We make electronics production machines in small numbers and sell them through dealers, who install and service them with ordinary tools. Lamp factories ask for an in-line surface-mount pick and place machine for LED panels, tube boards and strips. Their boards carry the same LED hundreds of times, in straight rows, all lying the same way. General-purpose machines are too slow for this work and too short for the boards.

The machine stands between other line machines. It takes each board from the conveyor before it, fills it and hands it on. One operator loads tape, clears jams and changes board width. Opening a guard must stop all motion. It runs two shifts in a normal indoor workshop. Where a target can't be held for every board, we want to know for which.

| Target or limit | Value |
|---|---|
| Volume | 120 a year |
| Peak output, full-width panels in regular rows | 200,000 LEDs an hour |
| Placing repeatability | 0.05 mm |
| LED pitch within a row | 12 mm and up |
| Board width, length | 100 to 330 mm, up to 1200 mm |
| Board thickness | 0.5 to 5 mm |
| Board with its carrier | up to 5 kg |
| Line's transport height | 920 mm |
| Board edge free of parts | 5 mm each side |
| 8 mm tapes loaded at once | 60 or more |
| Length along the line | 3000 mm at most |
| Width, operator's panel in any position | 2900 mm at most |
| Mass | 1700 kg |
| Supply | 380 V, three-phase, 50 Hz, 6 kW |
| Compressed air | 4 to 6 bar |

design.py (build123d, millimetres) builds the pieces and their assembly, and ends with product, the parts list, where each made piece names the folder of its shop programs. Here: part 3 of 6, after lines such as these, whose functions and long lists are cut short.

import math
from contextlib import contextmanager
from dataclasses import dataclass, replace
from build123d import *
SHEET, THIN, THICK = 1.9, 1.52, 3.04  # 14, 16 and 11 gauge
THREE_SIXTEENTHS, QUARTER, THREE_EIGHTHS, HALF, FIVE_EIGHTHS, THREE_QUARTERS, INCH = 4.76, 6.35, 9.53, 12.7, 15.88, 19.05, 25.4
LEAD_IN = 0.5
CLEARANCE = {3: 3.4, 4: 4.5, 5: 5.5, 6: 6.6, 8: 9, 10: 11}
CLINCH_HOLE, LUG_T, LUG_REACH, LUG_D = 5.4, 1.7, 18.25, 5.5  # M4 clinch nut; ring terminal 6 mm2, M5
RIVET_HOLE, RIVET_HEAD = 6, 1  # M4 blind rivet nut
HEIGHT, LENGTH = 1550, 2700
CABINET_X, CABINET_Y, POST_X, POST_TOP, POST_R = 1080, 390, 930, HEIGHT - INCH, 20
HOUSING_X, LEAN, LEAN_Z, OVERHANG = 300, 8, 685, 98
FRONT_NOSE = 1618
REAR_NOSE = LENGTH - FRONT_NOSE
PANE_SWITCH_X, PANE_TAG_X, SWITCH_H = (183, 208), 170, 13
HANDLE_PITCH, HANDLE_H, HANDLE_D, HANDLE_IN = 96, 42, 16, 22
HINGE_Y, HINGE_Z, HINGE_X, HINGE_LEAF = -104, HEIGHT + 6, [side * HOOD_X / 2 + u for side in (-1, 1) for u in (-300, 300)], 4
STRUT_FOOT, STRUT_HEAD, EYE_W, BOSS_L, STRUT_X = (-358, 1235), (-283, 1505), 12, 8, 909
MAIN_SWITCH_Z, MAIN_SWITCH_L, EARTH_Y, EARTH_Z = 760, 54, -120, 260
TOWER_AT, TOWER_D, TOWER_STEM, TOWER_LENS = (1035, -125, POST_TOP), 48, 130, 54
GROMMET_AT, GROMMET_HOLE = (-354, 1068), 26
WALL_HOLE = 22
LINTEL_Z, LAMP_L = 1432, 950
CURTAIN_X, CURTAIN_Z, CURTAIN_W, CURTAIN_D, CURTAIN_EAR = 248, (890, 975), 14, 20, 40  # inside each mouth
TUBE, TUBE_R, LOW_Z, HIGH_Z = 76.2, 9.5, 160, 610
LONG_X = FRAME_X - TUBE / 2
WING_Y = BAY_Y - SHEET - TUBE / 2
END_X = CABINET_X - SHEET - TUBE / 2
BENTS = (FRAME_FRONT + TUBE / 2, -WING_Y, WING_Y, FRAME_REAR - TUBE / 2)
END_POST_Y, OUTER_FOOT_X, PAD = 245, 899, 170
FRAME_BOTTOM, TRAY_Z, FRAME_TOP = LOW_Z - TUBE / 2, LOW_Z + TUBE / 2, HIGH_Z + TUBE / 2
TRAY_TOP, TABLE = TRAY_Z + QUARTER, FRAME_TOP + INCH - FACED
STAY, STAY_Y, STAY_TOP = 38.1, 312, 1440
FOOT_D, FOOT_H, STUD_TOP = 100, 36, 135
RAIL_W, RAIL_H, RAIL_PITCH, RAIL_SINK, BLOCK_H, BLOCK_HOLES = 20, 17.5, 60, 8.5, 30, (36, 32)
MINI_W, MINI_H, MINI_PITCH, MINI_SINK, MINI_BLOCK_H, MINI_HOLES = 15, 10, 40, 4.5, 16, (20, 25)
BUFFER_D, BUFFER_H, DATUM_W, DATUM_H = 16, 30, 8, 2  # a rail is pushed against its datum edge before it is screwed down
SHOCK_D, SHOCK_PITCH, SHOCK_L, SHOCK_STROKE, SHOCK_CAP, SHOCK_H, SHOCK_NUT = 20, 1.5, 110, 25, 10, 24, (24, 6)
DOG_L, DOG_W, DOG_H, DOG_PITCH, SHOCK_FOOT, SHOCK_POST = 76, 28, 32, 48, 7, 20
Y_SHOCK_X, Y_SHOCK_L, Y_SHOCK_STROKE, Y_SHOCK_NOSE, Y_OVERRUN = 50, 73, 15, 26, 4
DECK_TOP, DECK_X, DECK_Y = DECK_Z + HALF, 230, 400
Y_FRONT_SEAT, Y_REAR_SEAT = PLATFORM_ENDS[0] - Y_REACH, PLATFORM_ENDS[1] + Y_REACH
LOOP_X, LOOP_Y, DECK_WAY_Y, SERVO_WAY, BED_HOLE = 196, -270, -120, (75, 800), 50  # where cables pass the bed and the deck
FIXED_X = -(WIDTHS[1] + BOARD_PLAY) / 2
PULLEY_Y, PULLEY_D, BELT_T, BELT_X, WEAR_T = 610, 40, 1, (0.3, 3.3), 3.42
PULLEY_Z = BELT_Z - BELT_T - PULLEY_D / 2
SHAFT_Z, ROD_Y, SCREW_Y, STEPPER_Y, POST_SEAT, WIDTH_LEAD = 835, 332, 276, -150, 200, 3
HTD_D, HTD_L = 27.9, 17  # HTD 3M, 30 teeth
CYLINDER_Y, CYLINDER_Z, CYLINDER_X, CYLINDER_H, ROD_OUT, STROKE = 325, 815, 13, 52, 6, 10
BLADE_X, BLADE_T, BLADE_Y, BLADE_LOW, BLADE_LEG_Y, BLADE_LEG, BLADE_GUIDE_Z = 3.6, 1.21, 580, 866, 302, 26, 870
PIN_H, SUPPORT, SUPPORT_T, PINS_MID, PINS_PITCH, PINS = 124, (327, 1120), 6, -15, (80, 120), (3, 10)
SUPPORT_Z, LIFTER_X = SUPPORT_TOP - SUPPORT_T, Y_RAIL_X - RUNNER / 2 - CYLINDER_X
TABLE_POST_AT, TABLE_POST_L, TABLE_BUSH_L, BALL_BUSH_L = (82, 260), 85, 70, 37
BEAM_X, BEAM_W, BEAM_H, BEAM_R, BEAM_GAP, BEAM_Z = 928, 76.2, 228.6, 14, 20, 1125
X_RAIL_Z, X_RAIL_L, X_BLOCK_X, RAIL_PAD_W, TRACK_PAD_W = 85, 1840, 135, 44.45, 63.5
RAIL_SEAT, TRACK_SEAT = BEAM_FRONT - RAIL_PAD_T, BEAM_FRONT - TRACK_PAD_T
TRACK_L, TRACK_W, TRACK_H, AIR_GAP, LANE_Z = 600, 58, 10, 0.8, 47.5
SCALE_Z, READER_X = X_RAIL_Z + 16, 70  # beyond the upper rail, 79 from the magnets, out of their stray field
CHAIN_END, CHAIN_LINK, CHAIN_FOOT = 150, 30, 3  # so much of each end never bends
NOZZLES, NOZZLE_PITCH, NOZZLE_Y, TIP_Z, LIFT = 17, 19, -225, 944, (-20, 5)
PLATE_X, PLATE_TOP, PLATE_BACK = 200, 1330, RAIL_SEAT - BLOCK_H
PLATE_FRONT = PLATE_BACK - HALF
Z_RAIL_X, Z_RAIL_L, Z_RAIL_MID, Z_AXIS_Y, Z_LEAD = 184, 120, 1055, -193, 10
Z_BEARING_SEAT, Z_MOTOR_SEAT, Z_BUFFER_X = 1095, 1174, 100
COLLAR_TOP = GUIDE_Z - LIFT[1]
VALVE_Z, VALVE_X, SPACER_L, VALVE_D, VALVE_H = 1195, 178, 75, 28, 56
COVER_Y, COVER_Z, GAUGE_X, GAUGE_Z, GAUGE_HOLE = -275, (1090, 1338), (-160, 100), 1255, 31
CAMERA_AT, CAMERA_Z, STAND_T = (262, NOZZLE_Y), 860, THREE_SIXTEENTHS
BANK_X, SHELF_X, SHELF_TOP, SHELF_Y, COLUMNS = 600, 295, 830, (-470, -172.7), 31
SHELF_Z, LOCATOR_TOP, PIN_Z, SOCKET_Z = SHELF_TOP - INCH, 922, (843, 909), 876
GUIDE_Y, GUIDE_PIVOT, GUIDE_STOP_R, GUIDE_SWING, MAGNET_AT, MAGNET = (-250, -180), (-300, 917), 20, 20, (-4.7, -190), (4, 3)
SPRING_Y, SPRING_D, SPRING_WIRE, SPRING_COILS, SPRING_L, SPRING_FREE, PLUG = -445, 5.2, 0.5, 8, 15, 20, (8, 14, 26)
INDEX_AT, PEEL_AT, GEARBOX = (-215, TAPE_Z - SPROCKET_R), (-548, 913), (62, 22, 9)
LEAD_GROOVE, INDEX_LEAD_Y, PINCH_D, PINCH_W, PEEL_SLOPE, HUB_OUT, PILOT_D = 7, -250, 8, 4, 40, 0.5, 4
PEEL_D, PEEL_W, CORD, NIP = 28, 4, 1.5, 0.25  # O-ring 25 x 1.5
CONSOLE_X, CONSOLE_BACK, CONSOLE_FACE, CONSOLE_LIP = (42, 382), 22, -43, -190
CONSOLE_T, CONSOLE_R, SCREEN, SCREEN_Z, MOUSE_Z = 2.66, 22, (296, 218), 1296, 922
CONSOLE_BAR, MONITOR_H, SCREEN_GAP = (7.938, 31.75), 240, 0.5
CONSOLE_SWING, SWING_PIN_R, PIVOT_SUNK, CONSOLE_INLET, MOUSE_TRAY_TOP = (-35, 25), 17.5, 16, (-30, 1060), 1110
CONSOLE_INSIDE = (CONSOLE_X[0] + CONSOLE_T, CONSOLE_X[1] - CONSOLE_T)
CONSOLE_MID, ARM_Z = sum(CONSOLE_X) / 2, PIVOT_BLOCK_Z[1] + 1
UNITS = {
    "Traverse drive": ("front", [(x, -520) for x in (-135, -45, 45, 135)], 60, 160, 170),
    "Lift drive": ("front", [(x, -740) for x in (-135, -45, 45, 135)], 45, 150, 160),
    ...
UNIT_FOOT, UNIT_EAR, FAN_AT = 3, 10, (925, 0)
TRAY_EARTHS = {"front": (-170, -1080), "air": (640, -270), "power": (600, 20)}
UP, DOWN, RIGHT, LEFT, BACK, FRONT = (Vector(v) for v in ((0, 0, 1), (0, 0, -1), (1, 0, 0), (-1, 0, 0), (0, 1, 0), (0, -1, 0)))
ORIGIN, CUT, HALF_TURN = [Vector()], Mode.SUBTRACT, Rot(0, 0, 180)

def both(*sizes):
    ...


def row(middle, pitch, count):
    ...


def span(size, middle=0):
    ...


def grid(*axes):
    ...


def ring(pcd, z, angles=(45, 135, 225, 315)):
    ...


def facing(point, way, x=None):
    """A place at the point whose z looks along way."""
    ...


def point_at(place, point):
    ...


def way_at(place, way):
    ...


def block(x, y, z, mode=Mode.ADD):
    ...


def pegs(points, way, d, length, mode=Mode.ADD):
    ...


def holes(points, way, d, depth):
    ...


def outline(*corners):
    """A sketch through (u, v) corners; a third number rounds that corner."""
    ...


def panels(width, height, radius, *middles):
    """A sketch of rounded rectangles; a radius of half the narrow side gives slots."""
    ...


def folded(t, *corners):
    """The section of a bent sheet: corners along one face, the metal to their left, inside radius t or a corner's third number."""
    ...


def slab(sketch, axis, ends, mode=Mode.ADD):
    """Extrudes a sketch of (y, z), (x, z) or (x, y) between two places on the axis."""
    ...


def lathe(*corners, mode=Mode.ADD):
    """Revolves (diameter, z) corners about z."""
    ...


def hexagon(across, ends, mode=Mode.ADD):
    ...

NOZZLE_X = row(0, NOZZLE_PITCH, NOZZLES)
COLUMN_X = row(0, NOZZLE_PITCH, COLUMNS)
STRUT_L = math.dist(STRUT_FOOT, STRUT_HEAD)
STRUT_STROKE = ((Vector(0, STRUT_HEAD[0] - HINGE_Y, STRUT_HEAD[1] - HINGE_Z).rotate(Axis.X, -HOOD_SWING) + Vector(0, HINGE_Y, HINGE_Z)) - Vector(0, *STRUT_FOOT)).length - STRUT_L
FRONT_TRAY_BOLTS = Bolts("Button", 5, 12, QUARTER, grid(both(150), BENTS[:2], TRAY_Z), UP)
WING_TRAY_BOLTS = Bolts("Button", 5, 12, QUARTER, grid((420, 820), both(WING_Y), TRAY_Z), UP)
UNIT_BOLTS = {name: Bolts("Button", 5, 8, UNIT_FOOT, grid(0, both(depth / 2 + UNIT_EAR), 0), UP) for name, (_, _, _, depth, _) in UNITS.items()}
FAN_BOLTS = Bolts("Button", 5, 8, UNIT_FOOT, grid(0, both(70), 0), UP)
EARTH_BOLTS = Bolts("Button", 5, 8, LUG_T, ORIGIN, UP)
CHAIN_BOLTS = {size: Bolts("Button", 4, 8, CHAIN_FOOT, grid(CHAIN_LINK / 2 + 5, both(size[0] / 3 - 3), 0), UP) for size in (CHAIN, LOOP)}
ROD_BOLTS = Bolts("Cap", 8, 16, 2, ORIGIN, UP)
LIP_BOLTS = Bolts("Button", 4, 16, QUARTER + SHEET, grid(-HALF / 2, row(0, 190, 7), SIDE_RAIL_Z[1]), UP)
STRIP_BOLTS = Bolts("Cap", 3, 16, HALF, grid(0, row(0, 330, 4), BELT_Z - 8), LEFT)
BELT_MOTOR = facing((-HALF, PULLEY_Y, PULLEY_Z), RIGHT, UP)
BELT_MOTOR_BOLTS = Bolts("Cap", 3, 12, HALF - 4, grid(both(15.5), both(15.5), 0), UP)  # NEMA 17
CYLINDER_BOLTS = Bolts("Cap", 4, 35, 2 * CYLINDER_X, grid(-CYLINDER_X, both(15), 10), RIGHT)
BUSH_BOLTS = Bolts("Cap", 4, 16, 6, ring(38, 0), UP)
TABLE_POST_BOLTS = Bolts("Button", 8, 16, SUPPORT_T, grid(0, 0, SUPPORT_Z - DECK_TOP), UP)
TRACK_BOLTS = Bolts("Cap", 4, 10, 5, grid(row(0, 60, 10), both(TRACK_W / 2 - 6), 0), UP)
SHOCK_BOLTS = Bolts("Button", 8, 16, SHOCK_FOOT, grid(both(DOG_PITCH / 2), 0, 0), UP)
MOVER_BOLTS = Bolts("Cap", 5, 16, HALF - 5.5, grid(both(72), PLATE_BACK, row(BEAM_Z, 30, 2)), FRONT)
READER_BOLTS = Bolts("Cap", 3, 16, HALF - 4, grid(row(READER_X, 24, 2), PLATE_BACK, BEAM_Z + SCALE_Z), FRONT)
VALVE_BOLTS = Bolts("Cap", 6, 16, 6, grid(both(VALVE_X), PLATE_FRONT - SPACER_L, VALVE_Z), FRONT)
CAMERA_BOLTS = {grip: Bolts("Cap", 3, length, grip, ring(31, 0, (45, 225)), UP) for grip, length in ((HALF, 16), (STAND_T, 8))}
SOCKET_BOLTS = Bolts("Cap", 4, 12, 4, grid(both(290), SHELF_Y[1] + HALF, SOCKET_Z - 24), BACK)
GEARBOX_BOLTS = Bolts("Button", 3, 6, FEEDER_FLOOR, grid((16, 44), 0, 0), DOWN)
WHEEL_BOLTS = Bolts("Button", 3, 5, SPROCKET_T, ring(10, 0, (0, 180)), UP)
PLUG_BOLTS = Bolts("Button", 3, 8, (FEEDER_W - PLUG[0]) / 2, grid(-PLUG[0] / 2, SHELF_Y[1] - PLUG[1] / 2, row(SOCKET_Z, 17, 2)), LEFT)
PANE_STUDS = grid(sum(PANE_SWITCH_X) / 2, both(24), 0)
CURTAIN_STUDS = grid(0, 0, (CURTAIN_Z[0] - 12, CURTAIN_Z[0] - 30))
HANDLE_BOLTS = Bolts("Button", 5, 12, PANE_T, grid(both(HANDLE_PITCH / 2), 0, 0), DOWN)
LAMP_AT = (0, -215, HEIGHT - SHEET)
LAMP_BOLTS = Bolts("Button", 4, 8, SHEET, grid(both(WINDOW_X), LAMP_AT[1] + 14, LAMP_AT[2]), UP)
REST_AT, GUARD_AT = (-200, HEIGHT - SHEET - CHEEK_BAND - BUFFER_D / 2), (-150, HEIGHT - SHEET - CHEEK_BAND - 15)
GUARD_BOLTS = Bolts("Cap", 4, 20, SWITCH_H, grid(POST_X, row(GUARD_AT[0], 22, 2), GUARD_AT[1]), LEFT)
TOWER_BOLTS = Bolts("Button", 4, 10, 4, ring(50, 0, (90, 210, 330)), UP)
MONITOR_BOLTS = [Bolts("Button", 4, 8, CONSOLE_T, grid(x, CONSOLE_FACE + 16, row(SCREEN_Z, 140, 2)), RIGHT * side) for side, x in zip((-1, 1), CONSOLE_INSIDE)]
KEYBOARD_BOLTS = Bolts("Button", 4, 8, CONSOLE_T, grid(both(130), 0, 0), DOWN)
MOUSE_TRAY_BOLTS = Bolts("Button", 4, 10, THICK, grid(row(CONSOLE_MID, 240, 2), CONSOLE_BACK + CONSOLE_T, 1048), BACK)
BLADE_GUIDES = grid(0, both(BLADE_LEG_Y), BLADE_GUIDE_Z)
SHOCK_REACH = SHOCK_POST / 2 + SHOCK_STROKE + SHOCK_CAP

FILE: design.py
def make_mouse_tray():
    with BuildPart() as tray_:
        back = CONSOLE_BACK + CONSOLE_T
        slab(folded(THICK, (back, MOUSE_TRAY_TOP), (back, MOUSE_Z), (CONSOLE_LIP + 5, MOUSE_Z), (CONSOLE_LIP + 5, MOUSE_Z + 14)), "x", span(314, CONSOLE_MID))
        MOUSE_TRAY_BOLTS.clear()
    return tray_.part


# ================================================================ bought: fasteners
CAP_HEADS = {3: (5.5, 2.5), 4: (7, 3), 5: (8.5, 4), 6: (10, 5), 8: (13, 6), 10: (16, 8)}  # ISO 4762: head, key
BUTTON_HEADS = {3: (5.7, 1.65, 2), 4: (7.6, 2.2, 2.5), 5: (9.5, 2.75, 3), 8: (14, 4.4, 5)}  # ISO 7380: head, height, key


def make_cap_screw(d, length):
    head, key = CAP_HEADS[d]
    with BuildPart() as screw:
        lathe((0, -length), (0.76 * d, -length), (d, 0.12 * d - length), (d, 0), (head, 0), (head, 0.9 * d), (head - 0.16 * d, d), (0, d))
        hexagon(key, (0.45 * d, d), CUT)
    return screw.part


def make_button_screw(d, length):
    head, height, key = BUTTON_HEADS[d]
    with BuildPart() as screw:
        lathe((0, -length), (0.76 * d, -length), (d, 0.12 * d - length), (d, 0), (head, 0), (head, 0.15 * height), (0.9 * head, 0.4 * height), (0.45 * head, height), (0, height))
        hexagon(key, (0.4 * height, height), CUT)
    return screw.part


def make_set_screw(d, length):
    with BuildPart() as screw:
        lathe((0, -length), (0.76 * d, -length), (d, 0.12 * d - length), (d, 0), (0, 0))
        hexagon(d / 2, (-0.39 * length, 0), CUT)
    return screw.part


def make_dowel(d, length):
    with BuildPart() as pin:
        lathe((0, 0), (0.8 * d, 0), (d, 0.1 * d), (d, length - 0.1 * d), (0.8 * d, length), (0, length))
    return pin.part


def make_shoulder_screw(d, length, thread, tail):
    """ISO 7379; the shoulder stands on z = 0."""
    with BuildPart() as screw:
        top = length + 0.7 * d
        lathe((0, -tail), (thread - 1, -tail), (thread, 0.5 - tail), (thread, 0), (d - 0.03, 0), (d - 0.03, length), (1.55 * d, length), (1.55 * d, top), (0, top))
        hexagon(d / 2, (top - 0.4 * d, top), CUT)
    return screw.part


def make_ring(bore, d, length):
    with BuildPart() as sleeve:
        lathe((bore, 0), (d, 0), (d, length), (bore, length))
    return sleeve.part


def make_nut(d, across, height):
    with BuildPart() as nut:
        hexagon(across, (0, height))
        holes(ORIGIN, UP, d, height)
    return nut.part


def make_lock_nut():
    """ISO 7040 M5."""
    with BuildPart() as nut:
        hexagon(8, (0, 4.7))
        lathe((0, 4.7), (7.5, 4.7), (6.4, 6.2), (0, 6.2))
        holes(ORIGIN, UP, 5, 6.2)
    return nut.part


def make_clinch_nut():
    with BuildPart() as nut:
        lathe((4, -0.9), (CLINCH_HOLE, -0.9), (CLINCH_HOLE, 0), (7.9, 0), (7.9, 2), (4, 2))
    return nut.part


def make_rivet_nut():
    """Its head lies on z = 0; the collar that setting raises behind the sheet is left off"""
    with BuildPart() as nut:
        lathe((4, -10), (RIVET_HOLE - 0.8, -10), (RIVET_HOLE, -9.6), (RIVET_HOLE, 0), (9, 0), (9, RIVET_HEAD), (4.7, RIVET_HEAD), (4.7, -5.5), (4, -5.5))
    return nut.part


def make_clinch_stud():
    """Its head lies flush in the sheet, on z = 0."""
    with BuildPart() as stud:
        lathe((0, 0), (5, 0), (5, 11.4), (3.8, 12), (0, 12))
    return stud.part


def make_earth_lug():
    with BuildPart() as lug:
        slab(panels(16, 9.5, 4.75, (3.25, 0)), "z", (0, LUG_T))
        pegs(grid(LUG_REACH, 0, LUG_D / 2), LEFT, LUG_D, 11)
        holes(ORIGIN, UP, 5.3, LUG_T)
        holes(grid(LUG_REACH, 0, LUG_D / 2), LEFT, 3.8, 8)
    return lug.part


def make_disc_spring():
    """At its free height of 1.6; the screw's head presses it to 1.25."""
    with BuildPart() as disc:
        lathe((12.2, 0.9), (25, 0), (25, 0.7), (12.2, 1.6))
    return disc.part


def make_foot_base():
    with BuildPart() as base:
        lathe((0, 0), (FOOT_D, 0, 2), (FOOT_D, 12, 4), (52, FOOT_H - 6, 6), (44, FOOT_H, 2), (0, FOOT_H))
    return base.part


def make_foot_stud():
    with BuildPart() as stud:
        lathe((0, FOOT_H), (20, FOOT_H), (20, STUD_TOP - 2), (16, STUD_TOP), (0, STUD_TOP))
        hexagon(30, (FOOT_H, FOOT_H + 16))
    return stud.part


def make_buffer():
    with BuildPart() as buffer:
        lathe((0, -10), (6, -10), (6, 0), (BUFFER_D, 0), (BUFFER_D, BUFFER_H, 1.5), (0, BUFFER_H))
    return buffer.part


def make_stop_pin():
    """Steel under its sleeve, as it is struck from the side."""
    with BuildPart() as pin:
        lathe((0, -11), (5, -11), (6, -10.5), (6, 0), (BUFFER_D, 0), (BUFFER_D, BUFFER_H - 1), (12, BUFFER_H - 1), (12, BUFFER_H), (0, BUFFER_H))
        hexagon(5, (BUFFER_H - 4, BUFFER_H), CUT)
    return pin.part


def make_standoff(d, across, length):
    with BuildPart() as spacer:
        hexagon(across, (0, length))
        pegs(ORIGIN, DOWN, d, 2 * d)
        holes(grid(0, 0, length), DOWN, d, 2 * d)
    return spacer.part


def make_pivot_pin(length):
    """A low-head shoulder screw 4, M3; the shoulder stands on z = 0."""
    with BuildPart() as screw:
        lathe((0, -4), (2.4, -4), (3, -3.7), (3, 0), (3.98, 0), (3.98, length), (6.5, length), (6.5, length + 1.3), (0, length + 1.3))
        hexagon(2, (length, length + 1.3), CUT)
    return screw.part


def make_shock_absorber():
    """Its body's nose lies on z = 0, and the rod looks along +z."""
    with BuildPart() as absorber:
        tip = SHOCK_STROKE + SHOCK_CAP
        lathe((0, -SHOCK_L), (SHOCK_D - 2, -SHOCK_L), (SHOCK_D, 1 - SHOCK_L), (SHOCK_D, -1), (SHOCK_D - 2, 0), (6, 0), (6, SHOCK_STROKE), (14, SHOCK_STROKE), (14, tip, 1), (0, tip))
    return absorber.part


def make_platform_absorber():
    """Its nose, which is the hard stop, lies on z = 0, and the rod looks along +z."""
    with BuildPart() as body:
        lathe((0, -Y_SHOCK_L), (SHOCK_D - 2, -Y_SHOCK_L), (SHOCK_D, 1 - Y_SHOCK_L), (SHOCK_D, -1), (SHOCK_D - 2, 0), (0, 0))
        holes(ORIGIN, DOWN, 6.06, 20)
        holes(grid(0, 0, -20), DOWN, 12.06, 8 + Y_SHOCK_STROKE)
    return body.part


def make_absorber_rod():
    with BuildPart() as rod:
        lathe((0, -28), (12, -28), (12, -20), (6, -20), (6, Y_SHOCK_STROKE, 0.5), (0, Y_SHOCK_STROKE))
    return rod.part


def make_chain_end(size):
    """An energy chain's end bracket with its tie comb, and the links that never bend; it lies on z = 0 and runs along +x."""
    (width, height), links = size, row(CHAIN_END / 2, CHAIN_LINK, CHAIN_END // CHAIN_LINK)
    with BuildPart() as end:
        for side in (-1, 1):
            slab(panels(CHAIN_END, height - 6, 6, (CHAIN_END / 2, height / 2)), "y", (side * (width / 2 - 5), side * (width / 2 - 2)))
            slab(panels(CHAIN_LINK - 2, height, 6, *[(x, height / 2) for x in links]), "y", (side * (width / 2 - 4), side * width / 2))
        block((0, CHAIN_LINK - 2), span(width - 4), (0, CHAIN_FOOT))
        slab(panels(16, 3, 1.5, *[(0, y) for y in row(0, 8, 4)]), "z", (0, CHAIN_FOOT), CUT)
        with Locations(*grid(links[1:], 0, (1, height - 1))):
            Box(12, width - 4, 2)
        CHAIN_BOLTS[size].clear()
    return end.part


def make_bed_bush():
    with BuildPart() as bush:
        lathe((BED_HOLE - 5, -12), (BED_HOLE - 2, -12), (BED_HOLE, -10), (BED_HOLE, 0), (BED_HOLE + 6, 0), (BED_HOLE + 6, 1.5), (BED_HOLE - 5, 1.5, 1))
    return bush.part


def make_support_pin():
    with BuildPart() as pin:
        lathe((0, 0), (20, 0), (20, 8, 1), (5, 8), (5, PIN_H - 5), (3, PIN_H), (0, PIN_H))
    return pin.part


# ================================================================ bought: guides, screws, motors
def rail_section(width, height, play=0):
    w, waist = width / 2 + play, 0.365 * width + play
    side = [(w, -play), (w, 0.45 * height), (waist, 0.58 * height), (waist, 0.68 * height), (w, 0.8 * height), (w, height + play)]
    return outline(*side, *[(-u, v) for u, v in side[::-1]])


def make_rail(length, places):
    with BuildPart() as rail:
        slab(rail_section(RAIL_W, RAIL_H), "x", span(length))
        holes(grid(places, 0, 0), UP, 6, RAIL_H)
        holes(grid(places, 0, RAIL_H), DOWN, 9.5, RAIL_SINK)
    return rail.part


def make_lift_rail():
    with BuildPart() as rail:
        slab(rail_section(MINI_W, MINI_H), "x", span(Z_RAIL_L))
        holes(grid(row(0, MINI_PITCH, 3), 0, 0), UP, 3.5, MINI_H)
        holes(grid(row(0, MINI_PITCH, 3), 0, MINI_H), DOWN, 6, MINI_SINK)
    return rail.part


BLOCK_THREADS = grid(both(BLOCK_HOLES[0] / 2), both(BLOCK_HOLES[1] / 2), BLOCK_H)
MINI_THREADS = grid(both(MINI_HOLES[0] / 2), both(MINI_HOLES[1] / 2), MINI_BLOCK_H)


def make_guide_block():
    with BuildPart() as carriage:
        block(span(50.5), span(44), (4.6, BLOCK_H))
        block(span(77.5), span(42.5), (4.6, BLOCK_H - 1.3))
        slab(rail_section(RAIL_W, RAIL_H, 0.05), "x", span(80), CUT)
        holes(BLOCK_THREADS, DOWN, 5, 7)
    return carriage.part


def make_lift_block():
    with BuildPart() as carriage:
        block(span(27), span(32), (4, MINI_BLOCK_H))
        block(span(42), span(31), (4, MINI_BLOCK_H - 0.6))
        slab(rail_section(MINI_W, MINI_H, 0.05), "x", span(44), CUT)
        holes(MINI_THREADS, DOWN, 3, 4.5)
    return carriage.part


def make_magnet_track():
    with BuildPart() as track:
        block(span(TRACK_L - 0.2), span(TRACK_W), (0, 5))
        with Locations(*grid(row(0, 30, 20), 0, (5 + TRACK_H) / 2)):
            Box(26, TRACK_W - 24, TRACK_H - 5)
        TRACK_BOLTS.clear()
    return track.part


def make_mover():
    with BuildPart() as mover:
        block(span(190), (PLATE_BACK, TRACK_SEAT - TRACK_H - AIR_GAP), span(TRACK_W, BEAM_Z))
        MOVER_BOLTS.sockets()
    return mover.part


def make_scale_tape():
    with BuildPart() as tape:
        block(span(X_RAIL_L - 60), (RAIL_SEAT - 1.7, RAIL_SEAT), span(10, BEAM_Z + SCALE_Z))
    return tape.part


def make_read_head():
    with BuildPart() as reader:
        block(span(36, READER_X), (PLATE_BACK, RAIL_SEAT - 2.5), span(10, BEAM_Z + SCALE_Z))
        READER_BOLTS.sockets()
    return reader.part


def make_barrel_sensor():
    with BuildPart() as sensor:
        lathe((0, -30), (12, -30), (12, 9), (10.5, 9), (10.5, 11), (0, 11))
    return sensor.part


Y_PILOT, Y_FLANGE, FLOAT_PILOT, FLOAT_FLANGE, Z_PILOT, Z_FLANGE = 30, 22, 9, 11, 17, 10  # FK20, FF20 and FK10
Y_SHOULDER, Z_SHOULDER = Y_REAR_SEAT + INCH - Y_PILOT, Z_BEARING_SEAT + THREE_QUARTERS - Z_PILOT
Y_THREAD_L, Z_THREAD_L = Y_SHOULDER - (Y_FRONT_SEAT - INCH + FLOAT_PILOT), 92


def make_platform_screw():
    """The fixed bearing's shoulder lies on z = 0."""
    with BuildPart() as screw:
        seat, end = Y_PILOT + Y_FLANGE, -Y_THREAD_L - FLOAT_PILOT - FLOAT_FLANGE
        lathe((0, end), (20, end), (20, -Y_THREAD_L), (25, -Y_THREAD_L), (25, 0), (20, 0), (20, seat + 14), (17, seat + 14), (17, seat + 43), (16, seat + 44), (0, seat + 44))
    return screw.part


def make_lift_screw():
    with BuildPart() as screw:
        seat = Z_PILOT + Z_FLANGE
        lathe((0, -Z_THREAD_L), (12, -Z_THREAD_L), (12, 0), (10, 0), (10, seat + 10), (8, seat + 10), (8, seat + 25), (7, seat + 25.5), (0, seat + 25.5))
    return screw.part


def make_screw_nut(bore, d, length, flange, flats, bolts):
    """The flange's seat lies on z = 0, the body under it."""
    with BuildPart() as nut:
        lathe((bore + 0.2, bolts.grip), (flange, bolts.grip), (flange, 0), (d, 0), (d, 1 - length), (d - 2, -length), (bore + 0.2, -length))
        block(span(flange + 2), span(flats), span(4 * length), Mode.INTERSECT)
        bolts.at(Pos(0, 0, -bolts.points[0].Z)).clear()
    return nut.part


def make_support(ring_d, pilot_d, pilot, flange, square, bolts):
    """FK and FF bearing units; the flange's seat lies on z = 0."""
    with BuildPart() as unit:
        slab(panels(square, square, 4), "z", (0, flange))
        pegs(ORIGIN, DOWN, pilot_d, pilot)
        holes(grid(0, 0, -pilot), UP, ring_d + 0.06, pilot + flange)
        holes(grid(0, 0, 2.97 - pilot), UP, ring_d + 6.06, pilot + flange - 5.94)
        bolts.at(Pos(0, 0, -bolts.points[0].Z)).clear(flange - bolts.grip)
    return unit.part


def make_support_rings(shaft, d, pilot, flange):
    with BuildPart() as rings:
        bore = shaft - 0.005
        lathe((bore, -pilot), (d, -pilot), (d, 3 - pilot), (d + 6, 3 - pilot), (d + 6, flange - 3), (d, flange - 3), (d, flange), (bore, flange))
    return rings.part


def make_coupling(d, length, bore, motor_bore):
    with BuildPart() as coupling:
        a, b = 0.42 * length, 0.58 * length
        lathe((bore, 0), (d, 0), (d, a), (d - 4, a), (d - 4, b), (d, b), (d, length), (motor_bore, length), (motor_bore, length / 2), (bore, length / 2))
    return coupling.part


def make_motor_case(square, length, pilot, shaft, bolts=None, plug=0):
    """The flange's face lies on z = 0 and the shaft looks along +z; the rotor turns in the closed room behind it."""
    with BuildPart() as case:
        if bolts:
            half, notch = square / 2, abs(bolts.points[0].X) - CAP_HEADS[bolts.d][0] / 2 - 0.8
            slab(panels(square, square, 3), "z", (-bolts.grip, 0))
            corners = [Vector(*c).rotate(Axis.Z, a) for a in range(0, 360, 90) for c in ((half, notch), (notch, notch), (notch, half))]
            slab(outline(*[(c.X, c.Y) for c in corners]), "z", (-length, -bolts.grip))
            holes([Vector(p.X, p.Y, 0) for p in bolts.points], DOWN, CLEARANCE[bolts.d], bolts.grip)
        else:
            slab(panels(square, square, 5), "z", (-length, 0))
            BELT_MOTOR_BOLTS.sockets()
        if plug:
            block(span(24), (square / 2, square / 2 + plug), (12 - length, 42 - length))
        pegs(ORIGIN, UP, pilot, 2)
        holes(grid(0, 0, 2), DOWN, shaft + 0.06, 14)
        holes(grid(0, 0, -9.97), DOWN, square / 2 + 0.06, length / 2 + 0.06)
    return case.part


def make_motor_rotor(square, length, shaft, reach, flat=False):
    with BuildPart() as rotor:
        lathe((0, -10 - length / 2), (square / 2, -10 - length / 2), (square / 2, -10), (shaft, -10), (shaft, reach - 0.5), (shaft - 1, reach), (0, reach))
        if flat:
            block((shaft / 2 - 0.5, shaft), span(shaft), (reach - 17, reach), CUT)
    return rotor.part


# ================================================================ bought: conveyor
SCREW_END, ROD_L = FIXED_X - HALF - 2 * HTD_L - 2, POST_SEAT + FIVE_EIGHTHS - FIXED_X + HALF
ROD_ENDS = [ROD_BOLTS.at(facing((0, 0, z), way)) for z, way in ((0, DOWN), (ROD_L, UP))]


def make_width_screw():
    """Along z, from the pulleys' end."""
    with BuildPart() as screw:
        a, b, end = FIXED_X + 2.05 - SCREW_END, POST_SEAT - 2.05 - SCREW_END, POST_SEAT + 14 - SCREW_END
        lathe((0, 0), (7.97, 0), (7.97, a), (12, a), (12, b), (7.97, b), (7.97, end), (0, end))
        block((3.5, 5), span(8), (0, 2 * HTD_L), CUT)
    return screw.part


def make_flanged_bush():
    with BuildPart() as bush:
        lathe((8.02, 2), (16, 2), (16, 0), (12, 0), (12, -11.5), (11, -12), (8.02, -12))
    return bush.part


def make_guide_rod():
    with BuildPart() as rod:
        lathe((0, 0), (14, 0), (16, 1), (16, ROD_L - 1), (14, ROD_L), (0, ROD_L))
        for end in ROD_ENDS:
            end.sockets()
    return rod.part


def make_guide_bush(length):
    with BuildPart() as bush:
        slab(panels(37, 37, 5), "z", (0, BUSH_BOLTS.grip))
        pegs(ORIGIN, DOWN, 28, length - BUSH_BOLTS.grip)
        holes(grid(0, 0, BUSH_BOLTS.grip), DOWN, 16.04, length)
        BUSH_BOLTS.clear()
    return bush.part


def make_table_post():
    """About its bush's seat; a key in its lower end holds it while its screw is tightened."""
    with BuildPart() as post:
        top = SUPPORT_Z - DECK_TOP
        foot = top - TABLE_POST_L
        lathe((0, foot), (14, foot), (16, foot + 1), (16, top - LEAD_IN), (16 - 2 * LEAD_IN, top), (0, top))
        hexagon(6, (foot, foot + 6), CUT)
        TABLE_POST_BOLTS.sockets()
    return post.part


def make_timing_pulley():
    with BuildPart() as pulley:
        lathe((8, 0), (20, 0), (20, 6), (32, 6), (32, 6.7), (HTD_D, 6.7), (HTD_D, HTD_L - 0.7), (32, HTD_L - 0.7), (32, HTD_L), (8, HTD_L))
        holes(ring(HTD_D - 0.4, 6.7, range(0, 360, 12)), UP, 1.9, HTD_L - 7.4)
        holes(grid(10, 0, 3), LEFT, 4, 8)
    return pulley.part


def make_belt(centres, d, thickness, width):
    """Round two like pulleys that lie on y, centres apart."""
    with BuildPart() as belt:
        slab(panels(centres + d + 2 * thickness, d + 2 * thickness, d), "x", span(width))
        slab(panels(centres + d, d, d), "x", span(width), CUT)
    return belt.part


def make_cylinder_body():
    with BuildPart() as body:
        slab(panels(2 * CYLINDER_X, 40, 1.5), "z", (0, CYLINDER_H))
        holes(grid(0, 0, 16), UP, 20.06, 10 + STROKE)
        holes(grid(0, 0, CYLINDER_H), DOWN, 8.06, 20)
        CYLINDER_BOLTS.clear()
    return body.part


def make_cylinder_rod():
    with BuildPart() as rod:
        top = CYLINDER_H + ROD_OUT
        lathe((0, 16), (20, 16), (20, 26), (8, 26), (8, top), (4, top), (4, top - 9), (0, top - 9))
    return rod.part


# ================================================================ bought: module and feeder
NOZZLE_L = COLLAR_TOP - TIP_Z


def make_nozzle():
    """With its sprung holder; the collar's top lies on z = 0."""
    with BuildPart() as nozzle:
        hexagon(8, (-10, 0))
        holes(ORIGIN, DOWN, 7, 10)
        lathe((5, 0), (7.6, 0), (7.6, -10.7), (7, -11), (7, -13), (3.6, -14), (3.6, 4 - NOZZLE_L), (2, 2 - NOZZLE_L), (2, -NOZZLE_L), (1.2, -NOZZLE_L), (1.2, -9), (5, -9))
    return nozzle.part


def make_hose_fitting():
    with BuildPart() as fitting:
        hexagon(8, (0, 9))
        holes(ORIGIN, UP, 7, 9)
        lathe((5, 0), (7.8, 0), (7.8, 20), (4.1, 20), (4.1, 8), (2.5, 8), (2.5, 6.5), (5, 6.5))
    return fitting.part


VALVE_Y = PLATE_FRONT - SPACER_L


def make_valve_bank():
    with BuildPart() as bank:
        block(span(2 * VALVE_X + 18), (VALVE_Y - 6, VALVE_Y), span(24, VALVE_Z))
        block(span(2 * VALVE_X - 18), (VALVE_Y - VALVE_D, VALVE_Y), (VALVE_Z - VALVE_H / 2, VALVE_Z - 6))
        with Locations(*grid(NOZZLE_X, VALVE_Y - VALVE_D / 2, VALVE_Z + VALVE_H / 4 - 3)):
            Box(15, VALVE_D - 4, VALVE_H / 2 + 6)
        VALVE_BOLTS.clear()
    return bank.part


def make_pressure_switch():
    with BuildPart() as switch:
        block(span(36), (-3, 0), span(36))
        block(span(GAUGE_HOLE - 0.2), (0, 26), span(GAUGE_HOLE - 0.2))
        for side in (-1, 1):
            slab(outline((side * 15, THIN), (side * 16, THIN), (side * 15, 8)), "z", span(10))  # panel clips
        block(span(24), (-3, -2.5), (-4, 12), CUT)
    return switch.part


def make_camera():
    """The front face lies on z = 0 and the lens looks along +z."""
    with BuildPart() as camera:
        slab(panels(29, 29, 2), "z", (-42, 0))
        lathe((0, 0), (18, 0), (18, 22), (15, 22), (15, 20), (0, 20))
        holes(CAMERA_BOLTS[STAND_T].points, DOWN, 3, 6)
    return camera.part


def make_socket_rail():
    with BuildPart() as rail:
        y = SHELF_Y[1] + HALF
        block(span(2 * SHELF_X), (y, y + 4), span(64, SOCKET_Z - 2))
        block(span(2 * SHELF_X - 40), (y + 4, y + 16), span(34, SOCKET_Z))
        with Locations(*grid(COLUMN_X, y - 4, SOCKET_Z)):
            Box(8, 8, 26)
        SOCKET_BOLTS.clear()
    return rail.part


def make_feeder_plug():
    """Its spring contacts meet the socket rail's pads as the feeder goes home."""
    with BuildPart() as plug:
        width, depth, height = PLUG
        back, face = SHELF_Y[1] - depth, SHELF_Y[1] + HALF - 8
        slab(panels(face - back, height, 3.2, ((face + back) / 2, SOCKET_Z)), "x", span(width))
        PLUG_BOLTS.sockets()
    return plug.part


def make_magnet():
    with BuildPart() as magnet:
        pegs(ORIGIN, UP, *MAGNET)
    return magnet.part


def make_gear_motor():
    with BuildPart() as case:
        length, width, height = GEARBOX
        slab(panels(length, width, 5, (length / 2 - 11, 0)), "z", (0, height))
        holes(grid(0, 0, 1.97), UP, 18.06, 4.06)
        holes(grid(0, 0, 2), UP, 16.06, height)
        GEARBOX_BOLTS.sockets()
    return case.part


HUB_BOLTS = WHEEL_BOLTS.at(Pos(0, 0, GEARBOX[2] + HUB_OUT))


def make_gear_motor_shaft():
    """Its output is a flange with a pilot and two threads."""
    with BuildPart() as shaft:
        face = GEARBOX[2] + HUB_OUT
        lathe((0, 2), (18, 2), (18, 6), (16, 6), (16, face), (PILOT_D, face), (PILOT_D, face + 0.7), (0, face + 0.7))
        HUB_BOLTS.sockets()
    return shaft.part


def make_o_ring():
    with BuildPart() as tyre:
        Torus((PEEL_D - CORD) / 2, CORD / 2)
    return tyre.part


# ================================================================ bought: on the covers
def make_handle():
    with BuildPart() as handle:
        with BuildLine(Plane.XZ) as path:
            x, z = HANDLE_PITCH / 2, HANDLE_H - HANDLE_D / 2
            FilletPolyline((-x, 0), (-x, z), (x, z), (x, 0), radius=13)
        with BuildSketch():
            with Locations((-x, 0)):
                Circle(HANDLE_D / 2)
        sweep(path=path.line)
        holes(HANDLE_BOLTS.points, UP, 5, 10)
    return handle.part


def make_hinge_leaf(side):
    """The pin lies on x through the origin; the roof's leaf (side 1) has the outer knuckles and the pin."""
    with BuildPart() as leaf:
        drop = HEIGHT - HINGE_Z
        block(span(60), (side * 6.3, side * 32), (drop, drop + HINGE_LEAF))
        for a, b in ((-30, -15), (15, 30)) if side > 0 else ((-14.9, 14.9),):
            pegs(grid(a, 0, 0), RIGHT, 11.6, b - a)
            block((a, b), (0, side * 7), (drop + 0.5, drop + HINGE_LEAF))
        pegs(grid(-30, 0, 0), RIGHT, 5 if side > 0 else 5.06, 60, Mode.ADD if side > 0 else CUT)
        holes(grid(both(18), side * 22, drop), UP, CLEARANCE[4], HINGE_LEAF)
    return leaf.part


STRUT_TUBE = STRUT_L - 30


def strut_eye(z):
    pegs(grid(0.1 - EYE_W / 2, 0, z), RIGHT, 16, EYE_W - 0.2)
    holes(grid(-EYE_W / 2, 0, z), RIGHT, 8.05, EYE_W)


def make_strut_tube():
    """The foot's eye lies on x through the origin, the strut along z."""
    with BuildPart() as tube:
        lathe((0, 6), (10, 6), (10, 16), (18, 18), (18, STRUT_TUBE), (8.06, STRUT_TUBE), (8.06, STRUT_TUBE - 12), (15.06, STRUT_TUBE - 12), (15.06, 24), (0, 24))
        strut_eye(0)
    return tube.part


def make_strut_rod():
    with BuildPart() as rod:
        piston = STRUT_TUBE - 12 - STRUT_STROKE
        lathe((0, piston - 10), (15, piston - 10), (15, piston), (8, piston), (8, STRUT_L - 6), (0, STRUT_L - 6))
        strut_eye(STRUT_L)
    return rod.part


def make_lamp():
    with BuildPart() as lamp:
        _, y, top = LAMP_AT
        pegs(grid(-LAMP_L / 2, y, top - 68), RIGHT, 24, LAMP_L)
        for p in LAMP_BOLTS.points:
            block(span(20, p.X), (y - 20, y - 11), (top - 70, top))
            block(span(20, p.X), (y - 20, y + 22), (top - 10, top))
        LAMP_BOLTS.sockets()
    return lamp.part


def make_hood_switch():
    with BuildPart() as switch:
        block((POST_X - SWITCH_H, POST_X), span(36, GUARD_AT[0]), span(26, GUARD_AT[1]))
        GUARD_BOLTS.clear()
    return switch.part


SWITCH_EAR = 3


def make_pane_switch():
    with BuildPart() as switch:
        block(PANE_SWITCH_X, span(64), (-THIN - SWITCH_EAR, -THIN))
        block(PANE_SWITCH_X, span(30), (-THIN - SWITCH_H, -THIN))
        holes(PANE_STUDS, DOWN, CLEARANCE[5], SWITCH_H)
    return switch.part


def make_light_curtain():
    with BuildPart() as curtain:
        block(span(CURTAIN_W), (SHEET, SHEET + CURTAIN_D), CURTAIN_Z)
        block(span(CURTAIN_W), (SHEET, SHEET + SWITCH_EAR), (CURTAIN_Z[0] - CURTAIN_EAR, CURTAIN_Z[0]))
        holes(CURTAIN_STUDS, BACK, CLEARANCE[5], CURTAIN_D)
    return curtain.part


def make_pane_tag():
    with BuildPart() as tag:
        pegs(ORIGIN, DOWN, 16, 3)
    return tag.part


def make_switch_handle():
    """22 mm panel hole; the plate sits on z = 0."""
    with BuildPart() as handle:
        slab(panels(64, 64, 5), "z", (0, 8))
        lathe((0, -12), (22, -12), (22, 0), (52, 8), (52, 20, 2), (0, 20))
        slab(panels(50, 13, 4), "z", (20, 34))
    return handle.part


def make_main_switch():
    with BuildPart() as switch:
        slab(panels(44, 50, 3), "z", (0, MAIN_SWITCH_L))
        holes(ORIGIN, UP, 22, 13)
    return switch.part


def make_push_button():
    """22 mm panel hole; the bezel sits on z = 0."""
    with BuildPart() as button:
        lathe((0, -44), (20, -44), (20, -14), (22, -14), (22, 0), (29, 0), (29, 5, 1.5), (22, 5), (22, 7, 1), (0, 7))
    return button.part


def make_stop_button():
    with BuildPart() as button:
        lathe((0, -47), (20, -47), (20, -16), (22, -16), (22, 0), (29.5, 0), (29.5, 11), (20, 11), (20, 19), (40, 20), (40, 33, 6), (0, 36))
    return button.part


def make_gland():
    with BuildPart() as gland:
        lathe((13, -12), (20, -12), (20, 0), (26, 0), (26, 5), (23, 5), (23, 14, 4), (13, 14))
    return gland.part


def make_grommet():
    with BuildPart() as grommet:
        lathe((18, -SHEET - 3), (32, -SHEET - 3), (32, -SHEET), (GROMMET_HOLE, -SHEET), (GROMMET_HOLE, 0), (48, 0), (48, 4, 2), (24, 10, 2), (18, 10))
    return grommet.part


def make_wall_grommet():
    with BuildPart() as grommet:
        lathe((17, -THICK - 2), (WALL_HOLE - 1, -THICK - 2), (WALL_HOLE + 2, -THICK - 0.5), (WALL_HOLE + 2, -THICK), (WALL_HOLE, -THICK), (WALL_HOLE, 0), (28, 0), (28, 2, 1), (17, 2))
    return grommet.part

def make_tower_stem():
    with BuildPart() as stem:
        neck = TOWER_STEM - 36
        lathe((13, -6), (16, -6), (16, 0), (64, 0), (64, 4), (32, 4), (28, 22), (18, 22), (18, neck), (TOWER_D, neck + 6, 3), (TOWER_D, TOWER_STEM), (0, TOWER_STEM), (0, neck), (13, neck))
        TOWER_BOLTS.clear()
    return stem.part


def make_tower_lens():
    with BuildPart() as lens:
        lathe((0, 0), (TOWER_D - 2, 0), (TOWER_D, 1), (TOWER_D, TOWER_LENS - 1), (TOWER_D - 2, TOWER_LENS), (0, TOWER_LENS))
    return lens.part


def make_tower_cap():
    with BuildPart() as cap:
        lathe((0, 0), (TOWER_D, 0), (TOWER_D, 11, 5), (0, 11))
    return cap.part


def make_monitor():
    with BuildPart() as monitor:
        y = CONSOLE_FACE + CONSOLE_T + SCREEN_GAP
        block(CONSOLE_INSIDE, (y + 2, y + 26), span(MONITOR_H, SCREEN_Z))
        for bolts in MONITOR_BOLTS:
            bolts.sockets()
    return monitor.part


def make_screen():
    with BuildPart() as glass:
        block(span(SCREEN[0] + 12, CONSOLE_MID), span(2, CONSOLE_FACE + CONSOLE_T + SCREEN_GAP + 1), span(SCREEN[1] + 12, SCREEN_Z))
    return glass.part


def make_keyboard():
    with BuildPart() as keyboard:
        slab(panels(312, 132, 5), "z", (0, 8))
        with Locations(*grid(row(0, 19, 16), row(10, 20, 5), 10), *grid([x for x in row(0, 19, 16) if abs(x) > 60], -50, 10)):
            Box(15, 16, 4)
        block(span(110), span(16, -50), (8, 12))
        KEYBOARD_BOLTS.sockets()
    return keyboard.part


def make_mouse():
    with BuildPart() as mouse:
        slab(panels(60, 108, 28), "z", (0, 34))
        fillet(mouse.edges().group_by(Axis.Z)[-1], 24)
    return mouse.part


# ================================================================ bought: in the base
def make_unit(name):
    """A cased unit on its foot plate, with its terminals on top."""
    _, _, width, depth, height = UNITS[name]
    with BuildPart() as unit:
        block(span(width), span(depth + 4 * UNIT_EAR), (0, UNIT_FOOT))
        if name == "Vacuum pump":
            pegs(grid(0, -depth / 2, height - 80), BACK, 160, depth)
            block(span(width - 60), span(depth - 60), (UNIT_FOOT, 70))
        elif name == "Air regulator":
            block(span(width), span(depth), (110, height - 10))
            pegs(grid(0, both(depth / 4), UNIT_FOOT), UP, 44, 110)
        else:
            block(span(width), span(depth), (UNIT_FOOT, height - 10))
        block(span(0.6 * min(width, 100)), span(0.6 * depth), (height - 20, height))
        if name.endswith((" drive", " driver")):
            with Locations(*grid(width / 2, row(0, depth / 8, 7), height / 2)):
                Box(12, depth / 14, height, mode=CUT)
        UNIT_BOLTS[name].clear()
    return unit.part


def make_fan():
    with BuildPart() as fan:
        block(span(38), span(160), (0, UNIT_FOOT))
        block(span(38), span(120), (0, 123))
        holes(grid(-19, 0, 63), RIGHT, 114, 38)
        pegs(grid(-17, 0, 63), RIGHT, 48, 34)
        with Locations(*[Pos(0, 0, 63) * Rot(a, 0, 0) * Pos(0, 0, 40) * Rot(0, 0, 35) for a in range(0, 360, 72)]):
            Box(26, 2, 38)
        FAN_BOLTS.clear()
    return fan.part


# ================================================================ building it: places, bodies, joins and order
PLACES, BODIES, JOINS, STEPS = {}, {"frame": []}, [], [[]]
JOINTS, STOPS, COUPLES, FOLLOWERS, SPRINGS, DRIVES, LOOPS, TOOLS, CABLES = ([] for _ in range(9))


@dataclass(frozen=True)
class Station:
    """A module's own coordinates, and the body that its pieces move with."""
    place: Location
    body: str = "frame"

    def on(self, body):
        return replace(self, body=body)

    def at(self, place):
        return replace(self, place=self.place * place)

    def point(self, *point):
        return [round(v, 4) for v in point_at(self.place, Vector(*point))]

    def way(self, way):
        return [round(v, 6) + 0 for v in way_at(self.place, way)]

    def copy(self, piece, spot=Location()):
        PLACES.setdefault(piece, []).append(self.place * spot)
        name = f"{piece}-{len(PLACES[piece])}"
        BODIES.setdefault(self.body, []).append(name)
        return name

    def step(self, names, way=UP, travel=2000, **how):
        if "path" in how:
            how["path"] = [self.way(move) for move in how["path"]]
        STEPS[-1].append({"put": list(names), **(how or {"from": self.way(way), "travel": travel})})
        return names

    def put(self, piece, *spots, **how):
        """Fits copies of a piece in one step; gives their names, or the name of a single one."""
        names = self.step([self.copy(piece, spot) for spot in spots or [Location()]], **how)
        return names if len(names) > 1 else names[0]

    def screw(self, bolts, *spots, **how):
        sets = [bolts.at(spot) for spot in spots] or [bolts]
        piece = f"{bolts.kind} screw M{bolts.d}x{bolts.length}"
        return self.put(piece, *[facing(p, b.out) for b in sets for p in b.seats], way=sets[0].out, travel=bolts.length + 10, **how)

    def clinch(self, sheet, bolts, thickness):
        """Presses the screws' nuts into the sheet's far face."""
        nuts = self.step([self.copy("Clinch nut", facing(p - bolts.out * thickness, -bolts.out)) for p in bolts.points], -bolts.out, 10)
        join("press", sheet, *nuts)

    def earth(self, spot):
        """A lug under a screw of its own, on a masked spot."""
        self.put("Earth lug", spot, travel=20)
        self.screw(EARTH_BOLTS, spot)

    def earth_stud(self, sheet, point, inward):
        """A stud pressed into a cover, with a lug under a nut of its own on a masked spot."""
        spot = inside(point, inward)
        join("press", sheet, self.put("Clinch stud", facing(point, inward), way=-inward, travel=20))
        self.put("Earth lug", spot, way=inward, travel=20)
        self.put("Lock nut", spot * Pos(0, 0, LUG_T), way=inward, travel=20)

    def chain_end(self, piece, bolts, spot, lift=0):
        self.put(piece, spot * Pos(0, 0, lift), way=way_at(spot, UP), travel=40)
        self.screw(bolts, spot)

    def shock(self, spot, nose):
        """A bracket with its shock absorber, screwed in through its nut to its place and locked; gives the absorber's name."""
        back = way_at(spot, LEFT)
        self.put("Shock bracket", spot, way=way_at(spot, UP), travel=60)
        self.screw(SHOCK_BOLTS, spot)
        self.put("Shock nut", spot * facing((-SHOCK_POST / 2, 0, SHOCK_H), LEFT, UP), way=way_at(spot, UP), travel=60)
        return self.put("Shock absorber", spot * facing((SHOCK_POST / 2 + nose, 0, SHOCK_H), RIGHT), way=back, travel=SHOCK_REACH + SHOCK_POST + nose)

    def sensor(self, piece, spots, out=0):
        """Screwed in to its gap and locked."""
        way = way_at(spots[0], UP)
        self.put(piece, *[spot * Pos(0, 0, out) for spot in spots], way=way, travel=60)
        self.put("Sensor nut", *spots, way=way, travel=30)

    def unit(self, fixed, moving, body, spot, **how):
        """A bought unit whose second part belongs to another body."""
        return self.step([self.copy(fixed, spot), self.on(body).copy(moving, spot)], **how)

    @contextmanager
    def aside(self, way=UP, travel=2000, **how):
        STEPS.append([])
        yield
        steps = STEPS.pop()
        group = steps[0]["put"][0].lstrip("@") + " set"
        STEPS[-1].append({"group": group, "steps": steps})
        self.step(["@" + group], way, travel, **how)

    def joint(self, name, kind, at, axis, limits=None, moves=None, **more):
        JOINTS.append({"name": name, "type": kind, "on": self.body, "moves": moves or name, "at": self.point(*at), "axis": self.way(axis), **({"range": list(limits)} if limits else {}), **more})

    def lead(self, point, way):
        """A point on a cable's way."""
        return [self.body, [round(v, 2) for v in self.point(*point)], self.way(way.normalized())]


def inside(point, inward):
    """The place of a lug on the inner face of a cover; its barrel looks up."""
    return facing(point + inward * SHEET, inward, UP)


def join(kind, one, *others):
    JOINS.extend([one, other, kind] for other in others)


def stop(joint, at, *between):
    STOPS.append({"joint": joint, "at": at, "between": list(between)})


def drive(joint, by, rated, peak, speed, **more):
    DRIVES.append({"joint": joint, "by": list(by), "rated": rated, "peak": peak, "speed": speed, **more})


def screw_couple(rotor, slide, ratio, screw, nut):
    COUPLES.append({"follows": rotor, "drive": slide, "ratio": ratio, "between": [screw, nut], "unit": True})


FLOOR = Station(Location())
SIDES = (FLOOR, FLOOR.at(HALF_TURN))  # front and rear, or right and left
WINGS = {"front": FLOOR, "air": SIDES[0], "power": SIDES[1]}
FRAME_EARTH = Pos(END_X, EARTH_Y, TRAY_Z) * Rot(0, 0, 90)  # in the power wing
BAYS = [side.at(Pos(x, 0, 0)) for side in SIDES for x in (0, -HOUSING_X - POST_X)]
NOSES = [end.at(Pos(0, -nose, 0)) for end, nose in zip(SIDES, (FRONT_NOSE, REAR_NOSE))]


def build_base():
    """MIG fillet welds throughout; the frame is stress-relieved, and then bed and wings are faced in one set-up."""
    flip, longs, wings = Rot(0, 180, 0), {}, {}
    for z in (LOW_Z, HIGH_Z):
        if z == HIGH_Z:
            posts = {}
            for side in (1, -1):
                posts[side] = FLOOR.put("Frame post", *[Pos(side * LONG_X, y, 0) * Rot(0, 0, 90 + 90 * side) for y in BENTS])
                join("weld", longs[LOW_Z, side], *posts[side])
                posts[side, "end"] = SIDES[side < 0].put("Frame post", *[Pos(END_X, y, 0) for y in both(END_POST_Y)])
                join("weld", wings[LOW_Z, side], *posts[side, "end"])
        longs[z, 1], longs[z, -1] = FLOOR.put("Long tube", Pos(LONG_X, 0, z), Pos(-LONG_X, 0, z) * flip) if z == HIGH_Z else (FLOOR.put("Long tube", Pos(LONG_X, 0, z)), None)
        crosses = FLOOR.put("Cross tube", *[Pos(0, y, z) for y in BENTS])
        if z == LOW_Z:
            longs[z, -1] = FLOOR.put("Long tube", Pos(-LONG_X, 0, z) * flip)
        for side, wing in zip((1, -1), SIDES):
            join("weld", longs[z, side], *crosses)
            arms = wing.put("Wing tube", Pos(0, -WING_Y, z), Pos(0, WING_Y, z) * Rot(180, 0, 0))
            wings[z, side] = wing.put("End tube", Pos(END_X, 0, z))
            join("weld", longs[z, side], *arms)
            join("weld", wings[z, side], *arms)
            if z == HIGH_Z:
                join("weld", longs[z, side], *posts[side])
                join("weld", wings[z, side], *posts[side, "end"])
                join("weld", wing.put("Wing plate"), *arms)
                for arm, stay in zip(arms, wing.put("Cover stay", *[Pos(CABINET_X - SHEET - STAY / 2, y, 0) for y in both(STAY_Y)])):
                    join("weld", arm, stay)
            else:
                wings["arms", side] = arms
    join("weld", FLOOR.put("Bed plate"), longs[HIGH_Z, 1], longs[HIGH_Z, -1])
    feet = []
    for side in (1, -1):
        spots = [(side * LONG_X, y, longs[LOW_Z, side]) for y in BENTS] + [(side * OUTER_FOOT_X, side * y, arm) for y, arm in zip(both(WING_Y), wings["arms", side])]
        for x, y, tube in spots:
            turn = math.degrees(math.atan2(math.copysign(1, y), side)) - 45
            join("weld", FLOOR.put("Foot pad", Pos(x, y, FRAME_BOTTOM - INCH) * Rot(0, 0, turn), way=DOWN, travel=50), tube)
            feet.append(Pos(x, y, 0))
    for foot in feet:
        with FLOOR.aside(DOWN, 150):
            FLOOR.step([FLOOR.copy("Foot base", foot), FLOOR.copy("Foot stud", foot)])
            FLOOR.put("Foot nut", foot * Pos(0, 0, FRAME_BOTTOM - INCH - 18), travel=100)


def build_electrics():
    for which, piece, bolts in (("front", "Drive tray", FRONT_TRAY_BOLTS), ("air", "Air tray", WING_TRAY_BOLTS), ("power", "Power tray", WING_TRAY_BOLTS)):
        bay = WINGS[which]
        with bay.aside(path=[UP * 5, FRONT * 1400]):
            bay.put(piece)
            for name, (on, places, *_) in UNITS.items():
                if on == which:
                    spots = [Pos(*place, TRAY_TOP) for place in places]
                    bay.put(name, *spots, travel=300)
                    bay.screw(UNIT_BOLTS[name], *spots)
            if which != "front":
                spot = Pos(*FAN_AT, TRAY_TOP)
                bay.put("Fan", spot, travel=300)
                bay.screw(FAN_BOLTS, spot)
            bay.earth(Pos(*TRAY_EARTHS[which], TRAY_TOP))
        bay.screw(bolts, **({"path": [UP * 300, BACK * 150, RIGHT * 1500]} if which == "front" else {}))
    WINGS["power"].earth(FRAME_EARTH)


def set_screw(station, piece, spot, depth, z):
    """Bears on a shaft's flat, depth from the axis of spot."""
    station.put(piece, spot * facing((depth + int(piece.split("x")[-1]), 0, z), RIGHT), way=way_at(spot, RIGHT), travel=20)


def build_side_rail(rail, tag):
    """Belt, guide and lip of one conveyor rail; gives the lip's name."""
    wheel, idler = f"{tag} belt", f"{tag} idler"
    rail.put("Wear strip", way=RIGHT, travel=50)
    rail.screw(STRIP_BOLTS)
    motor = rail.unit("Belt motor", "Belt motor shaft", wheel, BELT_MOTOR, way=LEFT, travel=80)
    rail.screw(BELT_MOTOR_BOLTS, BELT_MOTOR)
    hub, spindle = (facing((0, y, PULLEY_Z), RIGHT, UP) for y in (PULLEY_Y, -PULLEY_Y))
    pulley = rail.on(wheel).put("Belt pulley", hub, way=RIGHT, travel=50)
    set_screw(rail.on(wheel), "Set screw M3x4", hub, 2, 8)
    roller = rail.on(idler).put("Idler", spindle, way=RIGHT, travel=50)
    rail.put("Idler screw", spindle, way=RIGHT, travel=50)
    belt = rail.put("Board belt", Pos(sum(BELT_X) / 2, 0, PULLEY_Z), in_place="opened")
    rail.joint(wheel, "hinge", (0, PULLEY_Y, PULLEY_Z), RIGHT)
    rail.joint(idler, "hinge", (5, -PULLEY_Y, PULLEY_Z), RIGHT)
    COUPLES.append({"follows": idler, "drive": wheel, "between": [roller, pulley], "belt": belt})
    drive(wheel, motor, 0.3, 0.45, 1500)  # a strand tension of 15 N passes 20 N a belt; a board of 5 kg drags with 10 N on each
    rail.put("Guide strip", travel=50)
    lip = rail.put("Lip", travel=50)
    rail.screw(LIP_BOLTS)
    return lip


def build_clamp(rail, tag, lip, table):
    clamp, guides = f"{tag} clamp", [facing(p, RIGHT) for p in BLADE_GUIDES]
    rail.put("Blade spacer", *guides, way=RIGHT, travel=20)
    blade = rail.on(clamp).put("Clamp blade", way=RIGHT, travel=20)
    rail.put("Blade screw", *guides, way=RIGHT, travel=20)
    rail.joint(clamp, "slide", (BLADE_X, 0, BLADE_GUIDE_Z), UP, (0, STROKE))
    FOLLOWERS.append({"joint": clamp, "between": [blade, table], "toward": -1})
    stop(clamp, STROKE, blade, lip)
